**Autonomous pallet truck for moves inside a warehouse**

Warehouse and plant operators move Euro pallets between the same floor-level stations all day. Drivers spend shifts on these short trips, and a driverless truck would free them for other work. They need a low-lift pallet truck that finds its own way without tracks in the floor. It backs into a pallet, lifts it clear, carries it body first and sets it down. It works among people on smooth, dry indoor concrete with joints and slight slopes. It recharges itself at the site's charging points. When it breaks down, staff must be able to push it aside.

About 120 trucks are needed a year.

| Need | Target or limit |
|---|---|
| Payload | 1,500 kg, centred 600 mm from the fork heel |
| Pallet | EN 13698-1, 1,200 × 800 × 144 mm, entered at the short end: two openings 227.5 wide and 100 high beside a 145 block |
| Lift | pallet at least 80 mm off the floor, within 6 s laden |
| Speed, laden | at least 1.25 m/s |
| Floor | 2 % slope laden; 5 mm height difference between wheels |
| Stop, laden, from full speed | within 1.5 m |
| Length, width, height | at most 1,950, 950 and 2,150 mm |
| Turning radius | at most 1,700 mm |
| Mass with battery | at most 450 kg |
| Energy | 51.2 V system; 8 h at a mean 250 W |
| Breakdown | brake freed without power or tools |
| Navigation | no guides in the floor |
| People | detected all round the truck; ISO 3691-4 |

**Design reasoning**

### What the pallet and the load dictate

The openings fix the forks. Each is 170 wide, with 550 over both and 210 between them. Lowered, their tops stand at 85, which leaves 15 under the pallet's deck.

A stroke of 120 raises the tops to 205, so the pallet hangs 105 off the floor.

The load's centre lies about 300 ahead of the load rollers on a wheelbase of 1,278. The front therefore takes 14.7 × 0.23 = 3.4 kN of it. I estimate 3.3 kN at the front when empty, so 6.7 kN laden. The rollers carry about 12 kN together. The worst case is a floor joint that puts all 12 kN on one of them.

### Where to drive, where to spring, how to lift

| Choice | Taken | Alternative | Why it loses |
|---|---|---|---|
| Drive | one wheel that drives and steers ±90° | two fixed wheels driven at different speeds | The load rollers can't roll sideways, so the truck can only turn about a point on their axis. Fixed front wheels would scrub in every turn. |
| Front suspension | drive wheel fast, two castors sprung at 550 N each | sprung drive wheel, fast castors | Braking with 1.75 kN at a friction of 0.4 needs 4.4 kN on the wheel. A spring that strong would lift the empty front, which weighs 3.3 kN. |
| Lift | one hydraulic cylinder | electric ball screw | The screw takes every floor shock in its thread and needs its own holding brake. A check valve holds the cylinder. |

The castors can drop 7 and rise 10. The drive wheel takes all the front's weight but 1.1 kN: 2.2 kN empty and 5.6 kN laden.

### Raising heel and tip together

The cylinder lifts the heel. A crank and two upper links, 175 between pins, keep the forks level. The crank also pushes a rod through each fork, which swings a roller arm down. The levers are 50:175 and 40:140, both 2:7, so heel and tip rise alike.

- **Cylinder:** load and fork frame need about 16 kN. A 40 bore at 16 MPa gives 1,257 mm² × 16 = 20 kN.
- **Speed:** 25 mm/s takes 4.8 s and 1.9 l/min. The work is 16 kN × 0.025 = 400 W, from an 800 W pack.
- **Rods:** 6 kN × 140/40 = 21 kN each, or 42 kN with one roller loaded. A solid 40 × 25 bar, 839 between pins, has an Euler load of π² × 210,000 × 52,100 / 839² = 153 kN.
- **Forks:** the roller's lift and the rod's thrust both act low down at the arm's pivot. Together they outweigh the pallet's bending, so the fork's foot is in tension. Bars of 15 × 20 along the foot of each web, and a 6 sole plate at the root, take that tension. The bars step over the plate and run on to the heel; each step is butt-welded to the plate's end. The foot is worst 250 from the crank shaft, where one loaded roller gives 12 kN × 0.575 m + 42 kN × 0.035 m, less 3.1 kNm from the pallet, or 5.3 kNm. On 25,900 mm³ and 1,925 mm² that makes 205 + 22 = 227 MPa, 1.56 against yield. Bars only 6 high that end at the plate would leave about 355, which is the yield itself. The plate can't grow upward instead, because the rods' clevises pass 5 above it.
- **Crank shaft:** 30 in diameter. With one roller loaded, a 25 shaft would reach about 690 MPa against a yield near 750. This one comes to 690 × (25/30)³ = 400 MPa.

### Drive wheel and steering

| Axis | Needed | Available |
|---|---|---|
| Traction | 18.7 kN × (0.02 rolling + 0.02 slope) × 0.105 m = 78 Nm | 4.8 Nm × 23 × 0.94 = 103 Nm; 250 peak |
| Steering on the spot | 0.7 × 5.6 kN × 0.07/4 m = 69 Nm | 0.64 Nm × 200 × 0.85 = 108 Nm; 220 peak |

Two spur stages, 17:91 and 17:73, bring 3,000 rpm down to 130. On the 210 wheel that is 1.43 m/s.

The wheel stands under the steering axis, so it steers without offset. Its axle is overhung from the gear case beside it. The near bearing carries 5.6 × 121.5/63.5 = 10.7 kN. An NJ206 lasts (44/10.7)^3.33 million turns, about 14,000 h. The axle sees 5.6 kN × 58 mm on a diameter of 30, or 123 MPa.

The case hangs from a 90-tooth turntable under a slewing bearing. The turntable is hollow, so motor leads and brake cable run down the steering axis.

### Seeing people and the way

A column carries the navigation lidar at about 1.9 m, above most people's heads. Two safety scanners sit in the front corners and look out through a slot that runs back into the side frames and in across the front. The guard face between them takes knocks. It is closed over the middle 300; above and below the slot, the guard's rims bear on the chassis's front plate. Fork tips and heel carry photoelectric sensors.

### Making 120 a year

No piece repeats often enough for hard tooling. The gear case needs only a sand pattern, and the large covers only open forming tools.

| Pieces | Material | Process and what it asks |
|---|---|---|
| Chassis, guard | S235, some S355 | laser cut, folded, welded; link bores reamed in line afterwards |
| Fork frame, crank, links, push rods, arms | S355 | laser cut or sawn, welded; access holes for reamers |
| Shafts, pins, turntable | 42CrMo4, hardened shafting | sawn or turned, ground; turntable hobbed |
| Gears | 16MnCr5 | hobbed, case hardened |
| Gear case | cast iron | sand cast with 1.5° draft; bearing and seal seats bored from one face |
| Shell, console, head | ABS | vacuum formed; every wall needs draft along one pull |
| Camera hood, screen housing | PA12 | powder printed |
| Side and rear covers | DC01 | laser cut |
| Electrics plate, control panel | aluminium 5052 | laser cut |

Motors, brake, cylinder, power pack, castors, bearings, battery, sensors and controls are bought.

### Leads and hose

The drives and controls sit on one plate behind the shell, with keyed plugs facing a cable channel. Motor leads wind in an open coil above the turntable and take up the ±90°. The fork lead crosses the lift in a hanging loop. The hydraulic hose bends at a radius of 75.

### Assembly and service

The drive module is built on the bench, raised into the chassis from below and screwed against two ledges. Castors follow, then the fork frame with its linkage, then electrics and column. Shell, guard and console come off to the front with the column in place. The battery slides in from the left and plugs itself in. A bolted front plate gives access to motor and wheel. Two 4 mm shims over each castor come out as the tyre wears.

### Check against the brief

| Target | Verdict |
|---|---|
| 1,500 kg at 600 | To be tested. Cylinder and rods have margin. With one roller loaded, the crank shaft reaches 400 MPa against a yield near 750, and the fork's foot 227 against 355. The 16 pin between crank and rod reaches 21 kN × 11.5 mm / 402 mm³ = 600 MPa, also against 750. Floor joints repeat these loads, so fatigue of pin, shaft and welds has to be worked out before release. |
| Pallet | Met: 15 above the forks, at least 25 beside them |
| Lift | Met: 105 mm in 4.8 s |
| Speed | Met: 1.43 m/s |
| Slope, floor | Met: 78 of 103 Nm; castors move −7/+10 |
| Stop in 1.5 m | To be tested: 1.75 kN on 1,910 kg gives 1.1 m plus reaction. It needs a friction of 0.31. The delays of scanner, controller and brake must add up to no more than 0.26 s. |
| Size | Met as drawn: 1,749 × 859 × 1,948. The width is to be checked again with the rear scanners. |
| Turning radius | Met: about 1,540 |
| Mass | To be tested: 410 kg is an estimate |
| Energy | Met only with a new battery: 2,000 of 2,560 Wh, 78 %, and the truck docks at 20 % left. Once 3 % of capacity is lost, it needs a larger battery or a charge within the 8 h. Charging contacts sit on the left flank; the buyer must say whether the site's charging points fit. |
| Breakdown | Met: a twist-lock handle opens the brake by cable. Pushing is to be tested: laden, rolling alone takes 18.7 kN × 0.02 = 370 N. How staff straighten the steered wheel without power has to be worked out. |
| Navigation | To be tested |
| People all round | Missed in part; ISO 3691-4 to be tested |

Before the closed part of the guard face, the scanners don't see a wedge 300 wide and 68 × 362/212 − 68 = 48 deep. A leg 70 thick stands 22 out of it. Scanners are commonly set to resolve 50 to 70 for legs, so it isn't shown that they see it: they must resolve 22, or the slot must run further in, with the front plate notched behind it to clear the view. With the face closed over its whole 492, the wedge would be 144 deep and could hide a leg. Along each flank they miss a strip about 55 wide at the body's rear corner and 235 at the pallet's end, and none looks along the forks. Scanners at the body's rear corners must cover both; how they see past a loaded pallet, within the 950 width, has to be worked out. After the nearest fields are broken, the truck starts only on its reset button. Forks first, it is held to 0.3 m/s with the sounder on, and pallet stations must be marked as hazard zones, which the buyer has yet to agree to. The contact edge only reports a knock.

Fully lowered, the roller arms clear the floor by 7. The truck therefore travels with its forks raised by 55 or more.

The model below doesn't have the rear scanners yet. That holds up its release, because the truck can hurt someone beside it or at its forks.

design.py (build123d, millimetres) builds the pieces and their assembly, and ends with product, the parts list, where each made piece names the folder of its shop programs. Its other words: bodies: what moves as one, the first standing still; joins: how the copies of a body hold; joints: a tree, each at 0 in the pose drawn; stops: copies that meet at the end of a range; loops: pins that close a linkage; couples: gears, screws, belts and cables; rolls: how it runs on the floor; springs: their two ends; cables: drawn only; order: each copy with the way it comes from, and how far; show: about six seconds of the product at work; along: threaded on before the wire is fixed; carries: the load of its use; yearly: how many are made in a year; spec: the ratings, loads, sizes and flows of such a product; drives: what moves each axis; tools: tool points with their payload. Part 1 of 5:

FILE: design.py
"""Autonomous low-lift pallet truck: x across, y from the bumper toward the fork tips, z up from the floor."""

import functools
import itertools
import math

from build123d import *


def polar(r, angle):
    return r * math.cos(math.radians(angle)), r * math.sin(math.radians(angle))


def ring_of(r, count, first=0):
    return [polar(r, first + 360 * k / count) for k in range(count)]


def both(*points):
    """The points, and their mirror images about the second axis."""
    return [(s * p[0], *p[1:]) for p in points for s in SIDES]


def symmetric(*half):
    """An outline from its right half, which is listed from the bottom up."""
    return [*half, *[(-p[0], *p[1:]) for p in reversed(half)]]


def corners(dx, dy):
    return both((dx, -dy), (dx, dy))


SIDES = (1, -1)
PITCH = {3: 0.5, 4: 0.7, 5: 0.8, 6: 1, 8: 1.25, 10: 1.5, 12: 1, 16: 2, 20: 1.5, 22: 1.5}  # M12, M20 and M22 are fine threads
CLEAR = {3: 3.4, 4: 4.5, 5: 5.5, 6: 6.6, 8: 9, 10: 11, 12: 13, 16: 17.5, 22: 22.5}  # 22.5: IEC 60947-5-1 panel hole
SINK = 2.24  # ISO 10642 head over thread diameter
PLAY = 0.04  # a running pin under its H8 hole
PRESS = 0.03  # a pressed seat over its hole
SEAT, ROLLER_SEAT = 0.01, 0.016  # a k5 seat over a ball bearing's ring, and an m5 seat over a roller bearing's
TIGHT = 0.02  # an N7 bearing bore or a P7 dowel hole under its size
SLIP = 0.01  # an H7 bearing bore over its ring
LEAD_IN, SEAT_LEAD_IN = 0.5, 1  # the chamfer at the mouth of a reamed hole, and of a bearing's or seal's seat

# ---------------------------------------------------------------- shell and console
SKIN = 3.4  # formed wall
SHELL_FRONT, SHELL_REAR, SHELL_FOOT, SHELL_TOP = 25, 560, 184, 785
SHELL_SEAM = [(165, SHELL_FOOT), (165, 520, 600), (235, 748, 70), (SHELL_REAR, 748)]  # where silver meets black on each side
SHELL = dict(front=SHELL_FRONT, top=SHELL_TOP, brow=120, turn=70, crown=450, half=398, edge=35, draft=1, pull=55, base=SHELL_SEAM[0])
SHELL_SCREWS = [(x, 208) for x in (-150, 0, 150)]  # behind the riser
SHELL_OPENING = symmetric((155, 0), (155, 250, 15))  # under the console
LIGHT_X, LIGHT_W, LIGHT_FOOT_X, LIGHT_Z, LIGHT_FOOT_Z, LIGHT_END = 328, 22, 378, 645, 688, 305
LIGHT_MIDDLE, LIGHT_SLOT, LIGHT_RIM = LIGHT_X + LIGHT_W / 2, 16, 5  # the slot for the LED strip
LIGHT_WINDOW = (LIGHT_MIDDLE, LIGHT_FOOT_X - LIGHT_RIM, LIGHT_Z + LIGHT_RIM, LIGHT_FOOT_Z - LIGHT_RIM, 4)  # behind the foot of the L
LENS_GAP, LENS_T = 0.1, 2  # room for the adhesive, and the opal wall
LED_T, LED_W, FOOT_LED_X, FOOT_LED_W = 2, 12, 351, 10
LIMITER = (9, 16, 1)  # steel sleeve, flange and its thickness, under the screws of shell and console
SHOULDER_STOP = (345, 350)
CONSOLE_TOP, CONSOLE_FOOT, CONSOLE_GAP = 840 + SKIN, 635, 0.5
CONSOLE = dict(front=19, top=CONSOLE_TOP, brow=110, turn=62, crown=630, half=197, edge=10, draft=2, pull=15.5, base=(19, CONSOLE_FOOT),
               tail=(540, 68))  # the tail ends 20 short of the heel's face, so a load meets only steel
CONSOLE_POSTS = both((150, 390), (150, 520))
PANEL_AT, PANEL_TILT = (0, 128, 752), 20
RECESS, RECESS_DRAFT = (250, 160, 14), 14
PANEL, PANEL_T = (238, 148, 8), 2
PANEL_SCREWS = corners(108, 63)
PANEL_STOP, PANEL_BUTTONS, PANEL_KNOBS = (0, -22), both((36, 42)), both((84, 36), (78, -24))
PANEL_BAR, PANEL_BAR_UP, PANEL_BAR_HOLES = (216, 14, 10), 23, [(x, 0) for x in (-96, -32, 32, 96)]  # along the rear wall of the recess

# ---------------------------------------------------------------- base guard
GUARD_HALF, GUARD_FRONT, GUARD_TAIL, GUARD_R, GUARD_T = 425, 5, 240, 80, 4
GUARD_FOOT, GUARD_TOP = 56, 183
EDGE_H, EDGE_W, EDGE_PROUD = 14, 24, 4  # the contact edge reports a knock against low things; people are kept safe by the scanners, not by it
EDGE_RAIL = (8, 10)  # backs the edge, so that its adhesive takes no push
EDGE_LEAD, EDGE_LEAD_SLOT = (-235, 17), 6  # the edge's lead rises through the lower rim
SLOT_Z, SLOT_X = (96, 130), 150  # it runs in so far that no leg hides before the face; the front plate's edge stays 6 clear of the view
SLOT_END = 215  # the slot runs out of the guard's tail and on into the frame, so each scanner sees to 9 degrees off the flank
GUARD_FACE_HALF, GUARD_FACE_T = 246, 5
RISER, RISER_Y, RISER_T = symmetric((262, GUARD_TOP), (250, 233, 16)), 20, 6
GUARD_SCREWS, BAND_SCREWS = [(SLOT_END, 80), (SLOT_END, 155)], both((258, 82), (290, 82), (258, 138))
SPACER_SPIGOT, SPACER_TAP = 12, 20
SCANNER_AT, SCANNER_D = (362, 68, 65), 100  # as far into the corner as it goes, for the widest view through the slot
SCANNER_HOLES = [(0, -22), (0, 22)]
BRACKET_T, BRACKET_HALF, BRACKET_H, BRACKET_HOLES = 4, 32, 70, [(-20, 45), (20, 45)]

# ---------------------------------------------------------------- chassis
PLATE, BELLY = 10, 45
FORK_X, LINK_T, LINK_GAP = 190, 20, 11.5  # the links lie over the forks' centre lines, between lugs that are welded against a 23 spacer
WALL_X = FORK_X + LINK_GAP
BULKHEAD_Y = 410
LINK_SLOT = (120, 2 * LINK_GAP)  # round-ended, for the inner lugs' load passes round its ends to the walls
FRAME_X, FRAME_T, FRAME_FRONT, FRAME_TOP, FRAME_FOOT, FRAME_RETURN = 379, 6, 140, 760, 38, 335
FRAME_OUT = FRAME_X + FRAME_T
FRONT_Y, FRONT_T, FRONT_TOP = SHELL_FRONT + SKIN, 6, 232
DECK_T, DECK_HALF, DECK_FRONT = 6, 320, 290
DECK_Z = SHELL_TOP - SKIN - DECK_T
SHELF_Z, SHELF_T = 185, 10
BAY_FLOOR = SHELF_Z + SHELF_T
BAY_X = (WALL_X + PLATE + FRAME_X) / 2
BAY_WINDOW = (172, 405, BAY_FLOOR, 690)
WALL_TOP, WALL_WINDOWS, EDGE_TAP = 680, [(175, 315, 250, 385), (175, 305, 455, 570)], 14
FRONT_SCREWS = (70, 150, 215)  # the front plate comes off, and wheel and motor are changed through the gap
LEDGE, LEDGE_X, LEDGE_SCREWS = (55, 160, 15), 172, (-60, 60)  # the drive's carrier bears up against two ledges
BRIDGE_Z, BRIDGE_HALF = 640, 40
LUG_REACH, LUG_R, LUG_BASE = 50, 22, 50
FOOT_PLATE, FOOT_T = symmetric((WALL_X + PLATE, BELLY), (WALL_X + PLATE, 100, 5), (170, 100, 10), (110, 160, 20)), 15
PACK_AT, PACK_BASE, PACK_HOLES = (281, 245), 130, corners(56, 56)
PACK_PORT, PACK_VALVE, PACK_TERMINALS = (20, 90, 157), (-22, 70, 174), [(32, 18), (32, -18)]  # where hose and leads begin
BATTERY, BATTERY_AT = (140, 192, 440), (-288, 304)  # its own X points out of the left bay
RUNNER, RUNNER_AT, RUNNER_SCREWS = (156, 24, 6), [(11, -70), (11, 70)], [(-56, 0), (19, 0)]
BATTERY_HOLES, BATTERY_TAB, BATTERY_STOP = [(80, y) for _, y in RUNNER_AT], (-78, 455), (27, 0)  # the stop ends its way after 85, before it can tip
DOCK, DOCK_NOSE, DOCK_AT, DOCK_HOLES = (96, 32, 30), (84, 20, 20), (294, 661), both((56, 0))  # the battery plugs itself in over the last 20 of its way
DOCK_LEADS = {name: 18 * (k - 2) for k, name in enumerate(("contacts", "plus", "socket", "minus", "CAN"))}
GROMMET_D, FORK_LEAD_AT, HOSE_SLOT, HOSE_AT = 40, (-110, 290), (60, 36), (286, 346)
VENT, VENT_Z, VENT_COUNT = (240, 10), 530, 9
AIR_SLOT, AIR_SLOTS = (130, 44), both((260, 712))  # the left one also passes the leads of charging and sounder
CHARGE_AT, CHARGE_HOLES = (490, 330), [(0, -65), (0, 65)]
CHARGE_SOCKET_AT, SOUNDER_AT, RELEASE_AT = (450, 470), (515, 470), (490, 712)
ISOLATOR_AT, ISOLATOR_KNOB, ISOLATOR_HOLES, ISOLATOR_TAP = (485, 570), 50, corners(28, 28), 12
CHARGE_BARS, BAR_HOLES = [(0, 26), (0, -26)], both((24, 0))

# ---------------------------------------------------------------- side and rear covers
COVER_T, COVER_REAR, COVER_GAP = 1.5, 417, 2
COVER_SCREWS = [(268, 80), (395, 80), (290, 705), (395, 705)]
PULL, PULL_AT, PULL_HOLES = (170, 62, 25), (257, 492), both((64, 18))
SOCKET_AT, KEY_AT = (286, 292), (372, 288)
CORNER_SCREWS = [(460, 278), (520, 278)]  # they close the threads that take a lashing bracket for shipping
REAR_COVER, REAR_SCREWS = (332, 622, 772), both((322, 640), (322, 752))  # 25 or more from all that the lift moves, for fingers

# ---------------------------------------------------------------- column, screen and head
COLUMN_HALF, COLUMN_D, COLUMN_T, COLUMN_R = 105, 120, 3, 7
COLUMN_Y, COLUMN_FOOT, COLUMN_TOP = BULKHEAD_Y + PLATE, 650, 1733
COLUMN_SCREWS, COLUMN_SLOT = both((72, 690), (72, 755)), (96, 44, 712)
BACK_FOOT, BACK_LEG, BACK_SCREWS = 776, 32, [(COLUMN_D - 20, z) for z in (940, 1270, 1600)]
SCREEN, SCREEN_AT, SCREEN_TILT = (240, 196, 40), (0, 326, 1090), 33
DISPLAY, DISPLAY_UP, SCREEN_WALL, SCREEN_LAMP = (200, 140), 6, 4, (0, -80)
VESA = corners(50, 50)  # VESA 100
MOUNT_T, MOUNT_HALF = 2, 64
MOUNT_SCREWS, ANTENNA_AT, ANTENNA_LEAN = [(32, 1174), (56, 1138)], (45, 1078), 7
SCREEN_LEAD_Z, LEAD_HOLE = 1060, 24
WELD_NUTS = {5: (10, 4, 7), 6: (11, 5, 8)}  # DIN 929: across flats, height, and the hole that takes its collar
DOME_Z, DOME_Y, DOME_D = 1668, 35, 45
HOOD, HOOD_Z, HOOD_SCREWS = (82, 115, 50), 1537, [(0, -44), (0, 44)]
HEAD, HEAD_Y, HEAD_R, HEAD_TAPER, HEAD_WALL = (286, 170, 135), 485, 20, 1.5, 3  # its lower edge is square, so that it leaves the tool
COLLAR, COLLAR_DRAFT = (176, 118, 11), 25
CAP_T, STAND_HALF, STAND_REAR = 5, 62, 50
LIDAR_Y, LIDAR_SEAT, LIDAR_D, LIDAR_H, LIDAR_HOLES = -20, 67, 106, 148, ring_of(40, 3, 90)
CAMERA, CAMERA_Z, CAMERA_HOLES = (90, 28, 24), 44, both((22.5, 0))
LAMP, LAMP_Z = (60, 6), 12

# ---------------------------------------------------------------- lift linkage and forks
STROKE, LIFT = 120, 55  # the truck travels with its forks raised by LIFT or more, and lowers them only at a pallet
LINK, LEVER, ARM, ARM_LEVER = 175, 50, 140, 40  # both levers are 2 : 7, so heel and tip rise alike
CRANK_PIN, LINK_RISE = (BULKHEAD_Y - LUG_REACH, 165), 240
SHAFT_Z = CRANK_PIN[1] - STROKE / 2
PIN_D, PIN_GRIP, BUSH_OD = 16, 2 * (LINK_GAP + PLATE), 18
PIN_SHIM = (PIN_D + 0.1, 22, 4)  # DIN 988; a pack of 1 to 6 is chosen at each pin, for lug pairs 41 to 46 over their coated faces
PIN_REACH = PIN_GRIP + PIN_SHIM[2]
SHAFT_D, SHAFT_BUSH, TUBE_D, TUBE_BORE = 30, (34, 30), 45, 32
CHEEK_X, CHEEK_T, CHEEK_NOSE, CHEEK_TONGUE = 228, 15, 36, 380
REAMER_WAY = 28  # a hole on a pin's axis, for drill, reamer and pin once the frame is welded
HEEL_Y, HEEL_HALF, HEEL_TOP = LUG_REACH, 310, 630  # fork frame sizes run from the crank shaft, forks lowered
FORK_W, FORK_T, FORK_R, FORK_TOP, FORK_FOOT, FORK_LENGTH = 170, 5, 8, 85, 28, 1150  # 550 over both: EN 13698-1 Euro pallet
FORK_TIP = HEEL_Y + PLATE + FORK_LENGTH
NOSE_Y, NOSE_FOOT, NOSE_HALF, NOSE_R = FORK_TIP - 120, 46, 42, 20
NOSE = [(FORK_W / 2, NOSE_Y + 2), (NOSE_HALF, FORK_TIP), (-NOSE_HALF, FORK_TIP), (-FORK_W / 2, NOSE_Y + 2)]
PIVOT, PIVOT_D, PIVOT_BUSH = (825, 26), 20, 23
BLOCK_HALF = 51  # half the length of a pivot block
SOLE_T, SOLE_FRONT, SOLE_NOTCH, SOLE_MOUTH, SOLE_END = 6, -42, (45, -21), (32, 85), 290  # the notch clears the cylinder, and the mouth bares the rod's nut
WEB_BAR_START, WEB_BAR_END, WEB_BAR_H = HEEL_Y + PLATE, PIVOT[0] - BLOCK_HALF, 20
WINDOW = (104, 210, PIVOT[0] + 80)
ARM_X, ARM_T, BRACE, BRACE_AT = 49, 15, (32, 6), (62, 6)
ROLLER_D, ROLLER_W = 74, 93
ENTRY, ENTRY_D = (FORK_TIP - 100, 34), 44
TIP_SENSOR_Z, HEEL_SENSOR_Z = 63, 60  # the heel's sensor faces the pallet's middle block
BEAM, BEAM_T, BEAM_AT, BEAM_VENT = 70, 5, (-55, 435), 100
CYLINDER_FOOT = (COLUMN_Y + LUG_REACH, 80)
RAM_PIN = (BEAM_AT[0], BEAM_AT[1] - BEAM / 2 - LUG_REACH)
LIFT_SENSORS = [(CHEEK_X + CHEEK_T / 2, z) for z in (410, 410 + STROKE + 55)]
ROD_W, ROD_H, ROD_LENGTH, EYE = 40, 25, 700, 30
ROD_SOCKET, ROD_VENT = (15, 28), 24  # the stud's spigot stands in the socket; the vent also drains the plating bath
CLEVIS_H, CLEVIS_SLOT, CLEVIS_END = 32, 38, 76
SPRING_PIN, PIVOT_PIN_TURN = 5, 45  # at that slant the pivot's pin can be driven right through

# ---------------------------------------------------------------- sprung castors
# The drive wheel is fast in the chassis and takes all of the front's weight but the springs' 1.1 kN: 2.2 kN empty, 5.6 kN laden.
CASTER_H, CASTER_Y, CASTER_D, CASTER_TRAIL = 105, 205, 75, 28
CASTER_TOP, CASTER_HOLES = (100, 84, 10), corners(40, 30)
SHIM_T, SHIMS = 4, 2  # one shim comes out of each side for every 4 that the tyre wears
SWING_Z, SWING_REACH = CASTER_H + SHIMS * SHIM_T, 35
SWING_PIN = (BULKHEAD_Y - SWING_REACH, SWING_Z + EYE / 2)
SEAT_D, SEAT_Z = 49, SWING_Z + PLATE - 2
COIL = dict(wire=6, outer=48, active_coils=4.5, free_length=78, fitted_length=SHELF_Z - SEAT_Z)  # 40 N/mm, 550 N
POST_D, POST_SPIGOT, BUMP_GAP = 30, 20, 11
DROOP_Y, DROOP_POST, DROOP_WASHER = 320, 75, (9, 28, 3)

# ---------------------------------------------------------------- drive and steering
STEER_Y, WHEEL_D, WHEEL_W, RIM_D, BAND_D = 215, 210, 70, 170, 178
STAGE_1, STAGE_2, STEERING = (1.5, 17, 91), (2, 17, 73), (2.5, 18, 90)  # module, pinion, wheel
BACKLASH = 0.06  # modules, off each gear
AXLE_Z = WHEEL_D / 2
LAY_Z = AXLE_Z + STAGE_2[0] * sum(STAGE_2[1:]) / 2
MOTOR_Z = LAY_Z + STAGE_1[0] * sum(STAGE_1[1:]) / 2
PINION_Y = STEERING[0] * sum(STEERING[1:]) / 2
CASE_BACK, CASE_FLOOR, CASE_COVER, CASE_LID = 40, 66, 114, 20  # along the axle from the wheel's middle
# The cover lies metal to metal on the rim, with anaerobic flange sealant; ten M6 at 8 kN hold 16 kN by friction, and the wheel asks 9.7 at most.
CASE_RIM, END_FLOAT = CASE_COVER, 0.3
CASE_HALF, CASE_FOOT, CASE_TOP, CASE_ROOM, CASE_ROOF, CASE_DRAFT = 96, 18, 355, 79, 324, 1.5
CASE_STEP = (73, CASE_BACK + 16)  # the back is narrower than the rim, and the vise grips it
CASE_SCREWS = both((66, 47), (87, 115), (87, 205), (87, 295), (45, 339))
CASE_DOWELS, CASE_DOWEL_HOLE, COVER_DOWEL_HOLE, DOWEL_SEAT = both((87, 160)), 8 - TIGHT, 8.02, 13
OIL_PLUGS = [(50, 150), (0, 38)]  # level, drain
MOTOR_D, MOTOR_SEAT, MOTOR_FACING, MOTOR_HOLE = 108, CASE_BACK + 2, 150, 32  # the motor leaves with its pinion, from outside
MOTOR_FLANGE, MOTOR_PILOT, MOTOR_SCREWS, MOTOR_TAP = (110, 12), (95, 3), ring_of(65, 4, 45), 15  # 110 servo frame: pilot 95, PCD 130
MOTOR_RING, RING_GROOVE = (102, 2), (2.7, 1.55)  # the O-ring lies round the pilot, squeezed 22 %
WHEEL_BEARING, AXLE_BEARING = (30, 62, 16), (25, 52, 15)  # NJ206 and NJ205; laden, the first carries 10.7 kN and lasts 14000 h
RIB = (2, 3)  # height and width of their inner rings' ribs
LAY_BEARING, ROLLER_BEARING = (17, 40, 12), (20, 47, 14)  # 6203, 6204
SEAL, SEAL_LIP = (38, 52, 7), (46, 2)  # the seal goes in from inside, against the lip
GEAR_1, GEAR_2, WEB_HOLE = (68, 84), (86, 110), 22
HUB_WEB, HUB_BACK, TYRE_SCREWS, TYRE_TAP = -10, WHEEL_W / 2 + 3, ring_of(78, 6), 14
WHEEL_WASHER, WHEEL_NUT = (21, 50, 6), (20, 30, 22)  # DIN 6340, which bridges the hub's bore and keyway; ISO 10513
AXLE_END = HUB_WEB - WHEEL_WASHER[2] - WHEEL_NUT[2] - 2 * PITCH[20]
TABLE_T, TABLE_SCREWS, TABLE_DOWELS = 20, [(x, s * 22) for x in (67, 93) for s in SIDES], [(78, s * 48) for s in SIDES]
SLEW, SLEW_Z = (80, 165, 22), CASE_TOP + TABLE_T + 3
SLEW_INNER, SLEW_OUTER = ring_of(48.5, 8, 22.5), ring_of(74, 8, 22.5)
CARRIER_Z, CARRIER_T = SLEW_Z + SLEW[2] - 2, 15
CARRIER_TOP = CARRIER_Z + CARRIER_T
STOP_R = 96
STEER_STOPS, STEER_SWITCHES = both(polar(STOP_R, -17)), both(polar(STOP_R, -6.5))  # the dog trips a switch at 93 degrees and meets a stop at 100
PINION_ANGLES = (90, 138)  # round the turntable: the motor's, then the encoder's
PINION_AT = [polar(PINION_Y, angle) for angle in PINION_ANGLES]
FLANGE, FLANGE_PILOT, FLANGE_SCREWS = 70, 60, ring_of(37.5, 4, 45)  # the pilot holds the output bearing, and ends just over the pinion
PINION_BORE, PINION_HUB, PINION_H, PINION_PIN = 20, 34, 38, 29
PINION_GAP = 2  # the gear case swings through under both pinions
CARRIER_SCREWS, CARRIER_DOWELS = both(*[(LEDGE_X, y) for y in LEDGE_SCREWS]), both((LEDGE_X, 0))


def tip_d(module, teeth):
    return module * (teeth + 2)


# Turned pieces: where the first end lies, then (diameter, where it ends) outside and in the bore.
AXLE = dict(start=AXLE_END, outer=[(20, HUB_WEB - 2), (17.5, HUB_WEB + 2), (30 + ROLLER_SEAT, CASE_FLOOR), (37, GEAR_2[0]), (30 + PRESS, CASE_COVER),
                                       (25 + ROLLER_SEAT, CASE_COVER + AXLE_BEARING[2])])
LAYSHAFT = dict(start=CASE_FLOOR - LAY_BEARING[2], outer=[(17 + SEAT, CASE_FLOOR), (22 + PRESS, GEAR_1[1]), (tip_d(*STAGE_2[:2]), GEAR_2[1] + 2), (22, CASE_COVER),
                                                          (17 + SEAT, CASE_COVER + LAY_BEARING[2])])
MOTOR_PINION = dict(start=42, outer=[(14, CASE_FLOOR), (tip_d(*STAGE_1[:2]), GEAR_1[1] + 1)])
MOTOR_PIN_AT = MOTOR_PINION["start"] + 10
FIRST_GEAR = dict(start=GEAR_1[0], outer=[(tip_d(*STAGE_1[::2]), GEAR_1[1])], inner=[(22, GEAR_1[1])])
AXLE_GEAR = dict(start=GEAR_2[0], outer=[(tip_d(*STAGE_2[::2]), GEAR_2[1])], inner=[(30, GEAR_2[1])])
WHEEL_HUB = dict(start=-WHEEL_W / 2, outer=[(RIM_D + 0.08, WHEEL_W / 2), (BAND_D - 1, HUB_BACK)], inner=[(142, HUB_WEB), (30.04, HUB_BACK)], edge=1)
SEAL_SLEEVE = dict(start=HUB_BACK, outer=[(SEAL[0], CASE_FLOOR - WHEEL_BEARING[2])], inner=[(30.04, CASE_FLOOR - WHEEL_BEARING[2])])
TURNTABLE = dict(start=0, outer=[(tip_d(*STEERING[::2]), TABLE_T), (112, TABLE_T + 3), (SLEW[0] - PLAY, TABLE_T + 8)], inner=[(64, TABLE_T + 8)])
STEERING_PINION = dict(start=PINION_GAP, outer=[(tip_d(*STEERING[:2]), TABLE_T), (PINION_HUB, PINION_H)], inner=[(PINION_BORE, PINION_H)])
SPRING_POST = dict(start=SEAT_Z + BUMP_GAP - SHELF_Z, outer=[(POST_D, 0), (POST_SPIGOT - 0.4, SHELF_T - 2)], edge=1)
LINK_PIN = dict(start=-PIN_REACH - 5, outer=[(PIN_D - PLAY, 0), (22, 4)])
CLIP_GROOVE = (12, -PIN_REACH - 1.65, -PIN_REACH - 0.3)  # DIN 6799 size 12
ROD_STUD = dict(start=-20, outer=[(ROD_SOCKET[0] - 0.3, 0), (ROD_H, 25), (19.5, 29), (22, 85)], edge=1)
ENTRY_ROLLER = dict(start=0.5 - LINK_GAP, outer=[(ENTRY_D, LINK_GAP - 0.5)], inner=[(PIN_D + 0.1, LINK_GAP - 0.5)], edge=1)
GUARD_SPACER = dict(start=1 - FRAME_T, outer=[(SPACER_SPIGOT - 0.4, 0), (20, GUARD_HALF - GUARD_T - FRAME_OUT)])
KEYS = {"wheel": (8, 7, 40, 14, 30), "axle gear": (8, 7, 20, 98, 30), "first gear": (6, 6, 14, 75.5, 22)}  # DIN 6885: width, height, length, middle, shaft

# ---------------------------------------------------------------- electrics
RACK_Y, RACK_T, RACK_HALF, RACK_FOOT, RACK_ARCH = 130, 6, 370, 238, (190, 435)
CHANNEL_Z = 488  # the leads run across the plate between its two rows of units, and leave through its slots
RACK_SCREWS, RACK_SLOT = (270, CHANNEL_Z, 660), (110, 56)
SIDE_SLOT_X, MIDDLE_SLOT_X = 300, 125
RACK_SLOTS = both((SIDE_SLOT_X, CHANNEL_Z), (MIDDLE_SLOT_X, CHANNEL_Z))
PLUG_L, EAR, EAR_T = 22, 12, 3
# Each unit: its middle; width, height and depth; the side that its sockets are on (1 top, -1 bottom, 0 face); and those, row by row.
RACK_UNITS = {
    "Converter": ((-330, 612), (64, 100, 60), -1, ["supply key", "out"]),
    "Breaker": ((-254, 612), (80, 100, 60), -1, ["in board radio", "traction steering", "safety computer"]),
    "Safety controller": ((-115, 612), (150, 100, 64), -1, ["forks console stops encoder speed left_end right_end", "main pump precharge valve lowered raised steering",
                                                            "24V left_scanner edge release traction right_scanner Ethernet"]),
    "Computer": ((90, 612), (200, 100, 55), -1, ["battery traction camera hood front_dome left_dome right_dome service", "24V Ethernet steering radio board lidar screen"]),
    "Traction drive": ((-290, 326), (140, 148, 58), 1, ["24V STO CAN", "encoder motor plus minus"]),
    "Steering drive": ((258, 335), (88, 130, 45), 1, ["CAN STO 24V", "motor supply"]),
    "Radio": ((338, 360), (60, 80, 40), 1, ["left right", "24V Ethernet"]),
}
BAY_UNITS = {  # on the right inner wall, behind the side cover
    "Main fuse": ((232, 640), (116, 56, 45), 0, ["pump_minus battery_minus steering pump switched", "traction traction_minus converter precharge live"]),
    "Pump contactor": ((322, 640), (52, 56, 55), 0, ["in coil", "out -"]),
    "Main contactor": ((378, 640), (52, 56, 55), 0, ["out in", "live coil"]),
    "Precharge relay": ((362, 452), (60, 36, 35), 0, ["link coil"]),
}
BRIDGE_UNITS = {"Harness block": ((-125, 0), (80, 36, 25), 0, ["to_console to_shell", "left right console stops"])}  # console and shell unplug here
CORNER_UNITS = {"Guard block": ((-95, 163), (60, 24, 20), 0, ["controller edge"])}  # on the left inner wall, below the shell; the guard unplugs here
UNITS = {**RACK_UNITS, **BAY_UNITS, **BRIDGE_UNITS, **CORNER_UNITS, "Isolator": (ISOLATOR_AT, (72, 72, 50), 0, ["switched battery"])}
BOARD, BOARD_AT, BOARD_HOLES, BOARD_RISE = (130, 80, 1.6), (285, 600), corners(60, 35), 8
BOARD_PLUGS, BOARD_PLUG_Y = [-45, -25, -8, 9, 26, 45], -28  # data link, left and right light, status lamp, sounder, 24 V


def ear_holes(width, height, depth):
    return corners(width / 2 - EAR / 2, (height + EAR) / 2)


def unit_screws(units):
    return [(at[0] + x, at[1] + y) for at, size, *_ in units.values() for x, y in ear_holes(*size)]


def sockets(name):
    """Each socket of a unit: where it lies on the case, the way that it faces, and the width of its plug."""
    _, (width, height, depth), side, rows = UNITS[name]
    rows = [row.split() for row in rows]
    pitch, rise = (width - (2 * EAR + 4 if side else 6)) / max(map(len, rows)), (depth - 6 if side else height) / len(rows)
    found = {}
    for j, row in enumerate(rows):
        for i, label in enumerate(row):
            x, level = pitch * (i - (len(row) - 1) / 2), rise * (j + 0.5)
            found[label] = Vector(x, side * height / 2, 6 + level) if side else Vector(x, height / 2 - level, depth)
    return {label: (at, Vector(0, side, not side), min(pitch - 3, rise - 3, 18)) for label, at in found.items() if label != "-"}


# ---------------------------------------------------------------- the castors' travel
def swing_angle(y, face_z, stop_z):
    """How far a castor's arm swings up until its face at face_z meets a stop at y and stop_z."""
    ahead, above = SWING_PIN[0] - y, stop_z - SWING_PIN[1]
    return round(math.degrees(math.atan2(above, ahead) + math.asin((SWING_PIN[1] - face_z) / math.hypot(ahead, above))), 2)


SWING_RANGE = [swing_angle(DROOP_Y - DROOP_WASHER[1] / 2, SWING_Z, SHELF_Z - DROOP_POST),  # the castor drops 7 and rises 10
               swing_angle(CASTER_Y - POST_D / 2 + SPRING_POST["edge"], SEAT_Z, SEAT_Z + BUMP_GAP)]


# ---------------------------------------------------------------- the linkage at a given lift
def crank_angle(lift):
    return math.degrees(math.asin((SHAFT_Z + lift - CRANK_PIN[1]) / LINK))


def shaft_y(lift):
    return CRANK_PIN[0] + polar(LINK, crank_angle(lift))[0]


def cylinder_length(lift):
    return math.dist(CYLINDER_FOOT, (shaft_y(lift) + RAM_PIN[0], RAM_PIN[1] + lift))


ARM_ANGLE = math.degrees(math.asin((PIVOT[1] + LIFT - ROLLER_D / 2) / ARM))
RAM_RANGE = [round(cylinder_length(h) - cylinder_length(LIFT), 2) for h in (0, STROKE)]


# ================================================================ sketch and feature helpers
ABOVE = (Align.CENTER, Align.CENTER, Align.MIN)
CUT = Mode.SUBTRACT


def outline(points, mode=Mode.ADD):
    """A polygon in the open sketch; a third number rounds that corner."""
    with BuildSketch(mode=Mode.PRIVATE) as shape:
        Polygon(*[p[:2] for p in points], align=None)
        for p in points:
            if len(p) > 2 and p[2]:
                fillet(shape.vertices().sort_by_distance((*p[:2], 0))[0], p[2])
    add(shape.sketch, mode=mode)


def window(x0, x1, y0, y1, r, mode=CUT):
    outline([(x0, y0, r), (x1, y0, r), (x1, y1, r), (x0, y1, r)], mode)


def holes(d, points):
    with Locations(*points):
        Circle(d / 2, mode=CUT)


def hull(*discs):
    """The outline round discs (x, y, radius), which are listed anticlockwise."""
    turns = [math.degrees(math.atan2(b[1] - a[1], b[0] - a[0]) - math.acos((a[2] - b[2]) / math.dist(a[:2], b[:2]))) for a, b in zip(discs, discs[1:] + discs[:1])]
    with BuildSketch(mode=Mode.PRIVATE) as shape:
        with BuildLine():
            arcs = [CenterArc(d[:2], d[2], turns[k - 1], (turns[k] - turns[k - 1]) % 360) for k, d in enumerate(discs)]
            for a, b in zip(arcs, arcs[1:] + arcs[:1]):
                Line(a @ 1, b @ 0)
        make_face()
    add(shape.sketch)


def inset_line(points, t):
    """An open polyline, moved by t to its left."""
    line = [Vector(*p[:2]) for p in points]
    normals = [Vector(0, 0, 1).cross(b - a).normalized() for a, b in zip(line, line[1:])]
    moved = [p + (m + n) * (t / (1 + m.dot(n))) for p, m, n in zip(line, normals[:1] + normals, normals + normals[-1:])]
    return [(p.X, p.Y) for p in moved]


def strip(points, t, r):
    """The section of a folded sheet whose outside runs anticlockwise through the points; r is the inside radius."""
    bent = lambda line, radius: [line[0], *[(*p, radius) for p in line[1:-1]], line[-1]]
    outline(bent(points, r + t) + bent(inset_line(points, t), r)[::-1])


def drilled(d, start, way, depth, point=False):
    """A hole in the open part; a blind one ends in the drill's point."""
    with Locations(Plane(start, z_dir=way)):
        Cylinder(d / 2, depth, align=ABOVE, mode=CUT)
        if point:
            with Locations((0, 0, depth)):
                Cone(d / 2, 0, 0.3 * d, align=ABOVE, mode=CUT)


def tapped(d, start, way, depth):
    """A blind thread, drilled three pitches deeper."""
    drilled(d, start, way, depth)
    drilled(d - PITCH[d], start, way, depth + 3 * PITCH[d], point=True)


def countersunk(d, start, way, depth):
    drilled(CLEAR[d], start, way, depth)
    with Locations(Plane(start, z_dir=way)):
        Cone(SINK * d / 2 + 0.2, 0, SINK * d / 2 + 0.2, align=ABOVE, mode=CUT)


def lead_in(d, mouth, way, size=LEAD_IN):
    """The chamfer at the mouth of a hole."""
    with Locations(Plane(mouth, z_dir=way)):
        Cone(d / 2 + size, d / 2 - size, 2 * size, align=ABOVE, mode=CUT)


def lead_ins(d, points, z0, z1):
    """Chamfers at both ends of holes along Z."""
    for p in points:
        lead_in(d, (*p, z0), (0, 0, 1))
        lead_in(d, (*p, z1), (0, 0, -1))


def contour(start, steps, edge, side=1):
    """(radius, z) along stepped diameters, every outer corner chamfered; side is -1 in a bore."""
    points, radii = [], [d / 2 for d, _ in steps]
    for k, (r, z0, z1) in enumerate(zip(radii, [start] + [z for _, z in steps], [z for _, z in steps])):
        stands_out = lambda j: not 0 <= j < len(radii) or side * (r - radii[j]) > edge
        points += [(r - side * edge, z0), (r, z0 + edge)] if stands_out(k - 1) else [(r, z0)]
        points += [(r, z1 - edge), (r - side * edge, z1)] if stands_out(k + 1) else [(r, z1)]
    return points


def half_section(start, outer, inner=None, edge=0.5):
    """The sketch of a turned piece, to be revolved about Z."""
    bore = contour(start, inner, edge, -1) if inner else [(0, start), (0, outer[-1][1])]
    with BuildSketch(Plane.XZ, mode=Mode.PRIVATE) as shape:
        Polygon(*contour(start, outer, edge), *bore[::-1], align=None)
    return shape.sketch


def tooth_gaps(module, teeth):
    """The sketch of what the hob takes from a 20 degree involute gear; a tooth stands on +X."""
    pitch, pressure = module * teeth / 2, math.radians(20)
    base, root, tip = pitch * math.cos(pressure), pitch - 1.25 * module, pitch + 1.05 * module
    involute = lambda a: math.tan(a) - a
    half = lambda r: math.degrees((math.pi / 2 + BACKLASH) / teeth - involute(pressure) + involute(math.acos(min(base / r, 1))))
    low = max(base, pitch - module)
    flank = [(tip, half(tip)), (pitch, half(pitch)), (low, half(low))]
    floor = [(root + 0.25 * module, half(low)), (root, 0.45 * half(low))] if low > root + 0.3 * module else [(root, 0.62 * half(low))]
    edges = []
    for k in range(teeth):
        at = lambda points, side, gap=k: [polar(r, (gap + 0.5) * 360 / teeth + side * a) for r, a in points]
        run = at(flank[2:] + floor, -1) + at((flank[2:] + floor)[::-1], 1)
        edges += [Edge.make_three_point_arc(*at(flank, -1)), *[Edge.make_line(a, b) for a, b in zip(run, run[1:])]]
        edges += [Edge.make_three_point_arc(*at(flank[::-1], 1)), Edge.make_line(*at(flank[:1], 1), *at(flank[:1], -1, k + 1))]
    return Face(Wire.make_circle(tip + module), [Wire(edges)])


def key_floor(width, height, length, middle, shaft):
    """How far from the axis a key lies in its shaft, and how far its keyway reaches in the hub."""
    floor = shaft / 2 - (height + 1) / 2
    return floor, floor + height + 0.3


def keyseat(width, height, length, middle, shaft):
    with BuildSketch(Plane.YZ.offset(key_floor(width, height, length, middle, shaft)[0]), mode=Mode.PRIVATE) as slot:
        with Locations((0, middle)):
            SlotOverall(length, width, rotation=90)
    extrude(slot.sketch, amount=height, mode=CUT)


def keyway(width, height, length, middle, shaft):
    with Locations((0, 0, middle)):
        Box(key_floor(width, height, length, middle, shaft)[1], width, 4 * length, align=(Align.MIN, Align.CENTER, Align.CENTER), mode=CUT)


def block(x0, x1, y0, y1, z0, z1, mode=Mode.ADD):
    with Locations(((x0 + x1) / 2, (y0 + y1) / 2, (z0 + z1) / 2)):
        Box(abs(x1 - x0), abs(y1 - y0), abs(z1 - z0), mode=mode)


def barrel(d, z0, z1, at=(0, 0), mode=Mode.ADD):
    with Locations((*at, min(z0, z1))):
        Cylinder(d / 2, abs(z1 - z0), align=ABOVE, mode=mode)


# ================================================================ shell and console
def hollow(floor, depth, draft, r):
    """What a formed recess takes away: its floor, drafted walls and a round between them."""
    with BuildPart(mode=Mode.PRIVATE) as room:
        extrude(floor, amount=depth, taper=-draft)
        fillet(room.edges().group_by(Axis.Z)[0], r)
    return room.part


def pull_plane(form):
    """The plane of the forming tool's mouth; its normal is the way the cover bulges."""
    return Plane((0, *form["base"]), x_dir=(1, 0, 0), z_dir=(0, *polar(1, 90 + form["pull"])))


def shoulder(form, inset):
    """The arcs of a cover's brow and crown, from the front up."""
    brow, crown, turn = form["brow"], form["crown"], form["turn"]
    lean = Vector(*polar(1, 180 - turn))
    crown_at = Vector(form["front"] + brow + lean.X * (brow - crown), form["top"] - crown)
    return (CenterArc(crown_at + lean * (crown - brow), brow - inset, 180, -turn, mode=Mode.PRIVATE),
            CenterArc(crown_at, crown - inset, 180 - turn, turn - 90, mode=Mode.PRIVATE))


def side_profile(form, inset):
    """A cover from the side: upright front, brow, crown, flat top and tail."""
    tail_y, tail_slope = form.get("tail", (1200, 90))
    tail = Vector(tail_y - inset * math.tan(math.radians(tail_slope / 2)), form["top"] - inset)
    with BuildSketch(Plane.YZ, mode=Mode.PRIVATE) as shape:
        with BuildLine():
            front, top = [Spline(*arc.positions([k / 10 for k in range(11)]), tangents=(arc % 0, arc % 1), tangent_scalars=(1, 1)) for arc in shoulder(form, inset)]
            end = tail + Vector(*polar(1800, -tail_slope))
            Polyline(top @ 1, tail, end, (form["front"] + inset, end.Y), front @ 0)
        make_face()
        fillet(shape.vertices().sort_by_distance((tail.X, tail.Y, 0))[0], 14 - inset)
    return shape.sketch


def formed_body(form, inset, below=0):
    """A cover's solid form, inset from its outside, down to `below` past the tool's mouth."""
    mouth = pull_plane(form)
    with BuildPart(mode=Mode.PRIVATE) as body:
        extrude(side_profile(form, inset), amount=form["half"] + 50, both=True)
        split(bisect_by=mouth.offset(-below - 40), keep=Keep.TOP)
        flat, lean = polar(1, form["draft"])
        for s in SIDES:
            split(bisect_by=Plane((s * (form["half"] - inset), *form["base"]), z_dir=Vector(s * flat, 0, 0) + mouth.z_dir * lean), keep=Keep.BOTTOM)
        fillet([e for e in body.edges() if abs(e.center().X) > form["half"] / 2 and mouth.to_local_coords(e.center()).Z > -below - 39], form["edge"] - inset)
        split(bisect_by=mouth.offset(-below), keep=Keep.TOP)
    return body.part


@functools.cache
def shell_body(inset):
    return formed_body(SHELL, inset, below=10 + inset)


def on_shell(y=None, z=None):
    """Where the shell's outside lies at that y or z, along the tool's mouth."""
    ray = Axis((0, y, 2000), (0, 0, -1)) if y else Axis((0, -100, z), (0, 1, 0))
    return pull_plane(SHELL).to_local_coords(shell_body(0).find_intersection_points(ray)[0][0]).Y


def column_opening(rear):
    return symmetric((COLUMN_HALF + 1.5, COLUMN_Y - 1.5, 8), (COLUMN_HALF + 1.5, rear, 4.5))


def light_windows():
    """The openings behind the feet of both lights, seen from the front."""
    x0, x1, *rest = LIGHT_WINDOW
    with BuildSketch(mode=Mode.PRIVATE) as openings:
        window(x0, x1, *rest, Mode.ADD)
        window(-x1, -x0, *rest, Mode.ADD)
    return openings.sketch


def make_shell():
    with BuildPart() as shell:
        add(shell_body(0))
        add(shell_body(SKIN), mode=CUT)
        with BuildSketch(Plane.YZ):
            outline([(-50, -200), (-50, SHELL_FOOT), *SHELL_SEAM, (SHELL_REAR, 900), (800, 900), (800, -200)])
        extrude(amount=SHELL["half"] + 10, both=True, mode=CUT)
        with BuildSketch(Plane.XY.offset(SHELL_TOP)):
            with Locations(*both((LIGHT_MIDDLE, 0))):
                SlotOverall(2 * (LIGHT_END - LIGHT_RIM), LIGHT_SLOT, rotation=90)
            outline(SHELL_OPENING)
            outline(column_opening(SHELL_REAR + 20))
            for d, points in ((CLEAR[22], both(SHOULDER_STOP)), (CLEAR[6], CONSOLE_POSTS)):
                with Locations(*points):
                    Circle(d / 2)
        extrude(amount=LIGHT_Z + LIGHT_RIM - SHELL_TOP, mode=CUT)
        with BuildSketch(Plane.XZ):
            add(light_windows())
        extrude(amount=-SHELL_FRONT - 20, mode=CUT)
        for x, z in SHELL_SCREWS:
            drilled(LIMITER[0] + 0.5, (x, SHELL_FRONT - 1, z), (0, 1, 0), SKIN + 2)
    return shell.part


def lens_outline():
    """The L of the right light, seen along the pull of the shell's tool."""
    foot, knee, end = on_shell(z=LIGHT_Z), on_shell(z=LIGHT_FOOT_Z), on_shell(y=LIGHT_END)
    return [(LIGHT_X, foot, 0), (LIGHT_FOOT_X, foot, 5), (LIGHT_FOOT_X, knee, 5), (LIGHT_X + LIGHT_W, knee, 10), (LIGHT_X + LIGHT_W, end, 0), (LIGHT_X, end, 0)]


def under_lens(inset):
    """The shell's solid form in the frame of its tool, inset from the lens's back."""
    return pull_plane(SHELL).to_local_coords(shell_body(inset - LENS_GAP))


@functools.cache
def make_right_lens():
    """Opal acrylic, bonded over the shell's slot; drawn in the frame of the shell's tool."""
    with BuildPart() as lens:
        add(under_lens(-LENS_T) - under_lens(0))
        with BuildSketch(Plane.XY.offset(150)):
            outline(lens_outline())
        extrude(amount=300, mode=Mode.INTERSECT)
    return lens.part


def make_left_lens():
    with BuildPart() as lens:
        add(make_right_lens().mirror(Plane.YZ))
    return lens.part


def make_led_strip(width, end):
    """A flexible strip in the shell's slot, bonded face first to the lens's back.."""
    with BuildPart() as led:
        extrude(side_profile(SHELL, 0.05 - LENS_GAP), amount=width / 2, both=True)
        extrude(side_profile(SHELL, LED_T), amount=width, both=True, mode=CUT)
        with BuildSketch(pull_plane(SHELL).offset(150)):
            window(-width, width, on_shell(z=LIGHT_Z + 10), end, 0, Mode.ADD)
        extrude(amount=300, mode=Mode.INTERSECT)
    return led.part


PANEL_PLANE = Plane(PANEL_AT, x_dir=(1, 0, 0), z_dir=(0, *polar(1, 90 + PANEL_TILT)))
RECESS_WALL = Plane(PANEL_PLANE.from_local_coords((0, RECESS[1] / 2)), x_dir=(1, 0, 0), z_dir=(0, *polar(1, 180 + PANEL_TILT - RECESS_DRAFT)))
PANEL_BAR_PLANE = RECESS_WALL.shift_origin(RECESS_WALL.from_local_coords((0, PANEL_BAR_UP)))
PANEL_DEVICES = [PANEL_STOP, *PANEL_BUTTONS, *PANEL_KNOBS]
CONSOLE_NOTCH = column_opening(SHELL_REAR + 60)  # open to the rear, so the console comes off past the column


def console_body(inset, below=0):
    width, depth, r = RECESS
    grow = inset * math.tan(math.radians(45 - RECESS_DRAFT / 2))
    with BuildPart(mode=Mode.PRIVATE) as body:
        add(formed_body(CONSOLE, inset, below))
        with BuildSketch(mode=Mode.PRIVATE) as floor:
            RectangleRounded(width + 2 * grow, depth + 2 * grow, r + grow)
        add(PANEL_PLANE.offset(-inset) * hollow(floor.sketch, 70, RECESS_DRAFT, 5 + inset), mode=CUT)
        fillet(body.edges(Select.NEW), 7 - inset)
    return body.part


def make_console():
    with BuildPart() as console:
        add(console_body(0))
        add(console_body(SKIN, below=5), mode=CUT)
        for s in SIDES:  # the skirts follow the shell
            extrude(Pos(s * CONSOLE["half"], 0, 0) * side_profile(SHELL, -CONSOLE_GAP), amount=25, both=True, mode=CUT)
        with BuildSketch(Plane.XY.offset(CONSOLE_TOP), mode=Mode.PRIVATE) as top:
            outline(CONSOLE_NOTCH)
            with Locations(*CONSOLE_POSTS):
                Circle((LIMITER[0] + 0.5) / 2)
        extrude(top.sketch, amount=SHELL_TOP - 10 - CONSOLE_TOP, mode=CUT)
        for d, points in ((CLEAR[22], PANEL_DEVICES), (CLEAR[4], PANEL_SCREWS)):
            for p in points:
                drilled(d, PANEL_PLANE.from_local_coords(p), -PANEL_PLANE.z_dir, SKIN)
        for p in PANEL_BAR_HOLES:
            drilled(CLEAR[4], PANEL_BAR_PLANE.from_local_coords(p), -PANEL_BAR_PLANE.z_dir, SKIN)
    return console.part


def make_panel_bar():
    with BuildPart() as bar:
        with BuildSketch(Plane.YZ):
            RectangleRounded(*PANEL_BAR[1:], 2)
        extrude(amount=PANEL_BAR[0] / 2, both=True)
        for p in PANEL_BAR_HOLES:
            drilled(CLEAR[4], (*p, PANEL_BAR[2] / 2), (0, 0, -1), PANEL_BAR[2])
    return bar.part


def make_control_panel():
    with BuildPart() as panel:
        with BuildSketch():
            RectangleRounded(*PANEL)
            holes(CLEAR[22], PANEL_DEVICES)
            holes(CLEAR[4], PANEL_SCREWS)
        extrude(amount=PANEL_T)
    return panel.part


def side_cover(devices):
    seam = [(*p, q[2] - COVER_GAP) for p, q in zip(inset_line(SHELL_SEAM, -COVER_GAP)[1:3], SHELL_SEAM[1:3])]
    step_y, step_z = GUARD_TAIL + 5, GUARD_TOP + 3
    with BuildPart() as cover:
        with BuildSketch():
            outline([(seam[0][0], step_z, 3), *seam, (COVER_REAR, seam[1][1], 3), (COVER_REAR, FRAME_FOOT, 3), (step_y, FRAME_FOOT, 3), (step_y, step_z, 3)])
            holes(CLEAR[6], COVER_SCREWS)
            holes(CLEAR[5], [(PULL_AT[0] + y, PULL_AT[1] + z) for y, z in PULL_HOLES])
            for p in devices:
                holes(CLEAR[22], [p])
        extrude(amount=COVER_T)
    return cover.part


def make_side_cover():
    return side_cover([SOCKET_AT, KEY_AT])


def make_battery_cover():
    return side_cover([])


def make_rear_cover():
    half, foot, top = REAR_COVER
    with BuildPart() as cover:
        with BuildSketch():
            outline(symmetric((half, foot, 5), (half, top, 15)))
            holes(CLEAR[6], REAR_SCREWS)
            with Locations(*both((210, (foot + top) / 2))):
                with GridLocations(0, 16, 1, 6):
                    SlotOverall(130, 6, mode=CUT)  # the electrics' warm air leaves here
        extrude(amount=COVER_T)
    return cover.part

# ================================================================ base guard
GUARD_LINE = [(-GUARD_HALF, GUARD_TAIL), (-GUARD_HALF, GUARD_FRONT), (GUARD_HALF, GUARD_FRONT), (GUARD_HALF, GUARD_TAIL)]


def make_guard_band():
    with BuildPart() as band:
        with BuildSketch(Plane.XY.offset(GUARD_FOOT)):
            strip(GUARD_LINE, GUARD_T, GUARD_R - GUARD_T)
        extrude(amount=GUARD_TOP - GUARD_FOOT)
        for s in SIDES:
            block(s * SLOT_X, s * (GUARD_HALF + 1), 0, GUARD_TAIL + 1, *SLOT_Z, CUT)
            for y, z in GUARD_SCREWS:
                drilled(CLEAR[8], (s * GUARD_HALF, y, z), (-s, 0, 0), GUARD_T)
        for x, z in BAND_SCREWS:
            drilled(5, (x, GUARD_FRONT, z), (0, 1, 0), GUARD_T)
    return band.part


def make_guard_rim():
    half, front = GUARD_HALF - GUARD_T - 0.1, GUARD_FRONT + GUARD_T + 0.1
    with BuildPart() as rim:
        with BuildSketch():
            outline(symmetric((half, front, GUARD_R - GUARD_T), (half, GUARD_TAIL)))
            outline(symmetric((FRAME_OUT + 2, FRONT_Y, 45), (FRAME_OUT + 2, GUARD_TAIL)), CUT)
            SlotCenterPoint((EDGE_LEAD[0], FRONT_Y), EDGE_LEAD, EDGE_LEAD_SLOT, mode=CUT)
        extrude(amount=GUARD_T)
    return rim.part


def make_guard_face():
    with BuildPart() as face:
        with BuildSketch():
            window(-GUARD_FACE_HALF, GUARD_FACE_HALF, GUARD_FOOT, GUARD_TOP, 4, Mode.ADD)
        extrude(amount=GUARD_FACE_T)
        for s in SIDES:  # the scanners' slot
            block(s * SLOT_X, s * (GUARD_FACE_HALF + 1), *SLOT_Z, -1, GUARD_FACE_T + 1, CUT)
    return face.part


def make_guard_riser():
    with BuildPart() as riser:
        with BuildSketch():
            outline(RISER)
        extrude(amount=RISER_T)
    return riser.part


def make_guard_spacer():
    with BuildPart() as spacer:
        revolve(half_section(**GUARD_SPACER), Axis.Z)
        tapped(8, (0, 0, GUARD_SPACER["outer"][-1][1]), (0, 0, -1), SPACER_TAP)
    return spacer.part


EDGE_LINE = [(x, y if y == GUARD_TAIL else y - GUARD_FACE_T) for x, y in inset_line(GUARD_LINE, -EDGE_PROUD)]


def make_edge_rail():
    width, height = EDGE_RAIL
    with BuildPart() as rail:
        with BuildSketch():
            strip(inset_line(EDGE_LINE, EDGE_W), width, GUARD_R + EDGE_PROUD - EDGE_W - width)
        extrude(amount=height)
    return rail.part


def make_contact_edge():
    with BuildPart() as edge:
        with BuildSketch():
            strip(EDGE_LINE, EDGE_W, GUARD_R + EDGE_PROUD - EDGE_W)
        extrude(amount=EDGE_H)
        fillet(edge.faces().sort_by(Axis.Z)[0].edges().filter_by(lambda e: e.center().Y < GUARD_TAIL - 1), 5)
    return edge.part


BRACKET_REACH = SCANNER_AT[0] - WALL_X - PLATE
BRACKET_LINE = [(-BRACKET_REACH, BRACKET_H), (-BRACKET_REACH, -BRACKET_T), (30, -BRACKET_T)]


def make_scanner_bracket():
    """Its origin lies under the scanner."""
    with BuildPart() as bracket:
        with BuildSketch(Plane.XZ):
            strip(BRACKET_LINE, BRACKET_T, BRACKET_T)
        extrude(amount=BRACKET_HALF, both=True)
        with BuildSketch(Plane.YZ.offset(-BRACKET_REACH)):
            with Locations(*BRACKET_HOLES):
                SlotCenterToCenter(4, CLEAR[8], rotation=90)
        extrude(amount=BRACKET_T, mode=CUT)
        for p in SCANNER_HOLES:
            drilled(CLEAR[5], (*p, 0), (0, 0, -1), BRACKET_T)
    return bracket.part


# ================================================================ chassis weldment
UPPER_PIN = (CRANK_PIN[0], CRANK_PIN[1] + LINK_RISE)
FRAME_LINE = [(FRAME_OUT, FRAME_FRONT), (FRAME_OUT, SHELL_REAR), (FRAME_RETURN, SHELL_REAR)]


def make_bulkhead():
    width, height, z = COLUMN_SLOT
    with BuildPart() as plate:
        with BuildSketch():
            outline(symmetric((FRAME_X, BELLY), (FRAME_X, FRAME_TOP - 8), (DECK_HALF + 20, DECK_Z)))
            with Locations(*both((FORK_X, CRANK_PIN[1]), (FORK_X, UPPER_PIN[1]))):
                SlotOverall(*LINK_SLOT, rotation=90, mode=CUT)  # crank and links swing through these
            with Locations((0, VENT_Z)):
                with GridLocations(0, 2 * VENT[1], 1, VENT_COUNT):
                    SlotOverall(*VENT, mode=CUT)  # the motors' warm air leaves here, and no finger enters
            with Locations((0, z)):
                SlotOverall(width, height, mode=CUT)
            with Locations(*AIR_SLOTS):
                SlotOverall(*AIR_SLOT, mode=CUT)
            holes(6, REAR_SCREWS)
            holes(GROMMET_D, [FORK_LEAD_AT])
            with Locations(HOSE_AT):
                SlotOverall(*HOSE_SLOT, mode=CUT)
            holes(10, COLUMN_SCREWS)
            holes(12, LIFT_SENSORS)
        extrude(amount=PLATE)
    return plate.part


def make_foot_plate():
    """Takes the cylinder's 20 kN across to the inner walls."""
    with BuildPart() as plate:
        with BuildSketch():
            outline(FOOT_PLATE)
        extrude(amount=FOOT_T)
    return plate.part


def on_battery(x, y):
    """A point of the battery's floor plan in the truck."""
    return BATTERY_AT[0] - x, BATTERY_AT[1] - y


WALL_FRONT, TAB_AT = FRONT_Y + FRONT_T, (on_battery(0, BATTERY_TAB[0])[1], BAY_FLOOR + RUNNER[2] + BATTERY_TAB[1])
WALL_TAPS = [(RACK_Y, z) for z in RACK_SCREWS] + [(WALL_FRONT, z) for z in FRONT_SCREWS]
FRONT_HOLES = both(*[(WALL_X + PLATE / 2, z) for z in FRONT_SCREWS])
RUNNER_HOLES = [(a + x, b + y) for a, b in RUNNER_AT for x, y in RUNNER_SCREWS]


def make_inner_wall():
    """One wall for both sides: it has the holes of the battery, its dock and the guard's socket, and of the fuses and contactors."""
    with BuildPart() as wall:
        with BuildSketch():
            outline([(WALL_FRONT, BELLY), (BULKHEAD_Y, BELLY), (BULKHEAD_Y, WALL_TOP), (RACK_Y, WALL_TOP), (RACK_Y, FRONT_TOP, 4), (WALL_FRONT, FRONT_TOP)])
            for opening in WALL_WINDOWS:
                window(*opening, 25)
            holes(PIN_D, [CRANK_PIN, UPPER_PIN])
            holes(8, [(SCANNER_AT[1] + y, SCANNER_AT[2] + z) for y, z in BRACKET_HOLES])
            holes(6, [TAB_AT, *[(DOCK_AT[0] + y, DOCK_AT[1] + z) for y, z in DOCK_HOLES]])
            holes(4, unit_screws(BAY_UNITS) + [(-y, z) for y, z in unit_screws(CORNER_UNITS)])
        extrude(amount=PLATE)
        lead_ins(PIN_D, [CRANK_PIN, UPPER_PIN], 0, PLATE)
        for p in WALL_TAPS:
            tapped(5, (*p, PLATE / 2), (1, 0, 0), EDGE_TAP)
    return wall.part


def make_front_plate():
    with BuildPart() as plate:
        with BuildSketch():
            window(-WALL_X - PLATE - 8, WALL_X + PLATE + 8, BELLY, FRONT_TOP, 4, Mode.ADD)
            holes(6, SHELL_SCREWS)
        extrude(amount=FRONT_T)
        for p in FRONT_HOLES:
            countersunk(5, (*p, FRONT_T), (0, 0, -1), FRONT_T)
    return plate.part


def make_bay_shelf():
    """One shelf for both bays: it has the holes of the battery and of the power pack, and the castor's spring bears under it."""
    in_left_bay = lambda points: [(x + BAY_X, y) for x, y in (on_battery(*p) for p in points)]
    with BuildPart() as shelf:
        with BuildSketch():
            outline(symmetric((FRAME_X - BAY_X, FRAME_FRONT), (FRAME_X - BAY_X, BULKHEAD_Y)))
            holes(POST_SPIGOT, [(0, CASTER_Y)])
            holes(8, [(0, DROOP_Y)])
            holes(6, [(PACK_AT[0] + x - BAY_X, PACK_AT[1] + y) for x, y in PACK_HOLES] + in_left_bay(BATTERY_HOLES))
            holes(5, in_left_bay([BATTERY_STOP, *RUNNER_HOLES]))
        extrude(amount=SHELF_T)
    return shelf.part


def make_battery_runner():
    with BuildPart() as runner:
        with BuildSketch():
            RectangleRounded(*RUNNER[:2], 4)
            holes(CLEAR[6], [(BATTERY_HOLES[0][0] - RUNNER_AT[0][0], 0)])
        extrude(amount=RUNNER[2])
        for p in RUNNER_SCREWS:
            countersunk(5, (*p, RUNNER[2]), (0, 0, -1), RUNNER[2])
    return runner.part


@functools.cache
def side_frame():
    """Behind the cover's seam it is the truck's black rear corner."""
    with BuildPart() as frame:
        with BuildSketch(Plane.XY.offset(FRAME_FOOT)):
            strip(FRAME_LINE, FRAME_T, FRAME_T)
        extrude(amount=FRAME_TOP - FRAME_FOOT)
        with BuildSketch(Plane.YZ.offset(FRAME_X)):
            outline([(FRAME_FRONT, FRAME_TOP - 60), (FRAME_FRONT + 120, FRAME_TOP), (FRAME_FRONT, FRAME_TOP)])
            window(*BAY_WINDOW, 6, Mode.ADD)
            window(0, SLOT_END, *SLOT_Z, 6, Mode.ADD)
            for d, points in ((32, [CRANK_PIN]), (22, [SWING_PIN]), (6, COVER_SCREWS), (SPACER_SPIGOT, GUARD_SCREWS)):  # pins go in through the first two
                with Locations(*points):
                    Circle(d / 2)
        extrude(amount=FRAME_T, mode=CUT)
    return frame.part


def make_right_frame():
    with BuildPart() as frame:
        add(side_frame())
        for p in CORNER_SCREWS:
            drilled(6, (FRAME_X, *p), (1, 0, 0), FRAME_T)
    return frame.part


def make_left_frame():
    with BuildPart() as frame:
        add(side_frame().mirror(Plane.YZ))
        for at, middle, screw, pattern in ((CHARGE_AT, 30, 6, CHARGE_HOLES), (ISOLATOR_AT, ISOLATOR_KNOB + 1, CLEAR[5], ISOLATOR_HOLES)):
            for d, (y, z) in [(middle, (0, 0)), *[(screw, p) for p in pattern]]:
                drilled(d, (-FRAME_OUT, at[0] + y, at[1] + z), (1, 0, 0), FRAME_T)
        for p in (CHARGE_SOCKET_AT, SOUNDER_AT, RELEASE_AT):
            drilled(CLEAR[22], (-FRAME_OUT, *p), (1, 0, 0), FRAME_T)
        drilled(REAMER_WAY, (-FRAME_OUT, *CYLINDER_FOOT), (1, 0, 0), FRAME_T)
    return frame.part


def make_top_deck():
    rear = SHELL_REAR - FRAME_T
    with BuildPart() as deck:
        with BuildSketch():
            outline(symmetric((DECK_HALF, DECK_FRONT, 20), (DECK_HALF, rear, 5)))
            outline(symmetric((COLUMN_HALF + 1, COLUMN_Y, 3), (COLUMN_HALF + 1, rear)), CUT)
            holes(6, CONSOLE_POSTS)
        extrude(amount=DECK_T)
    return deck.part
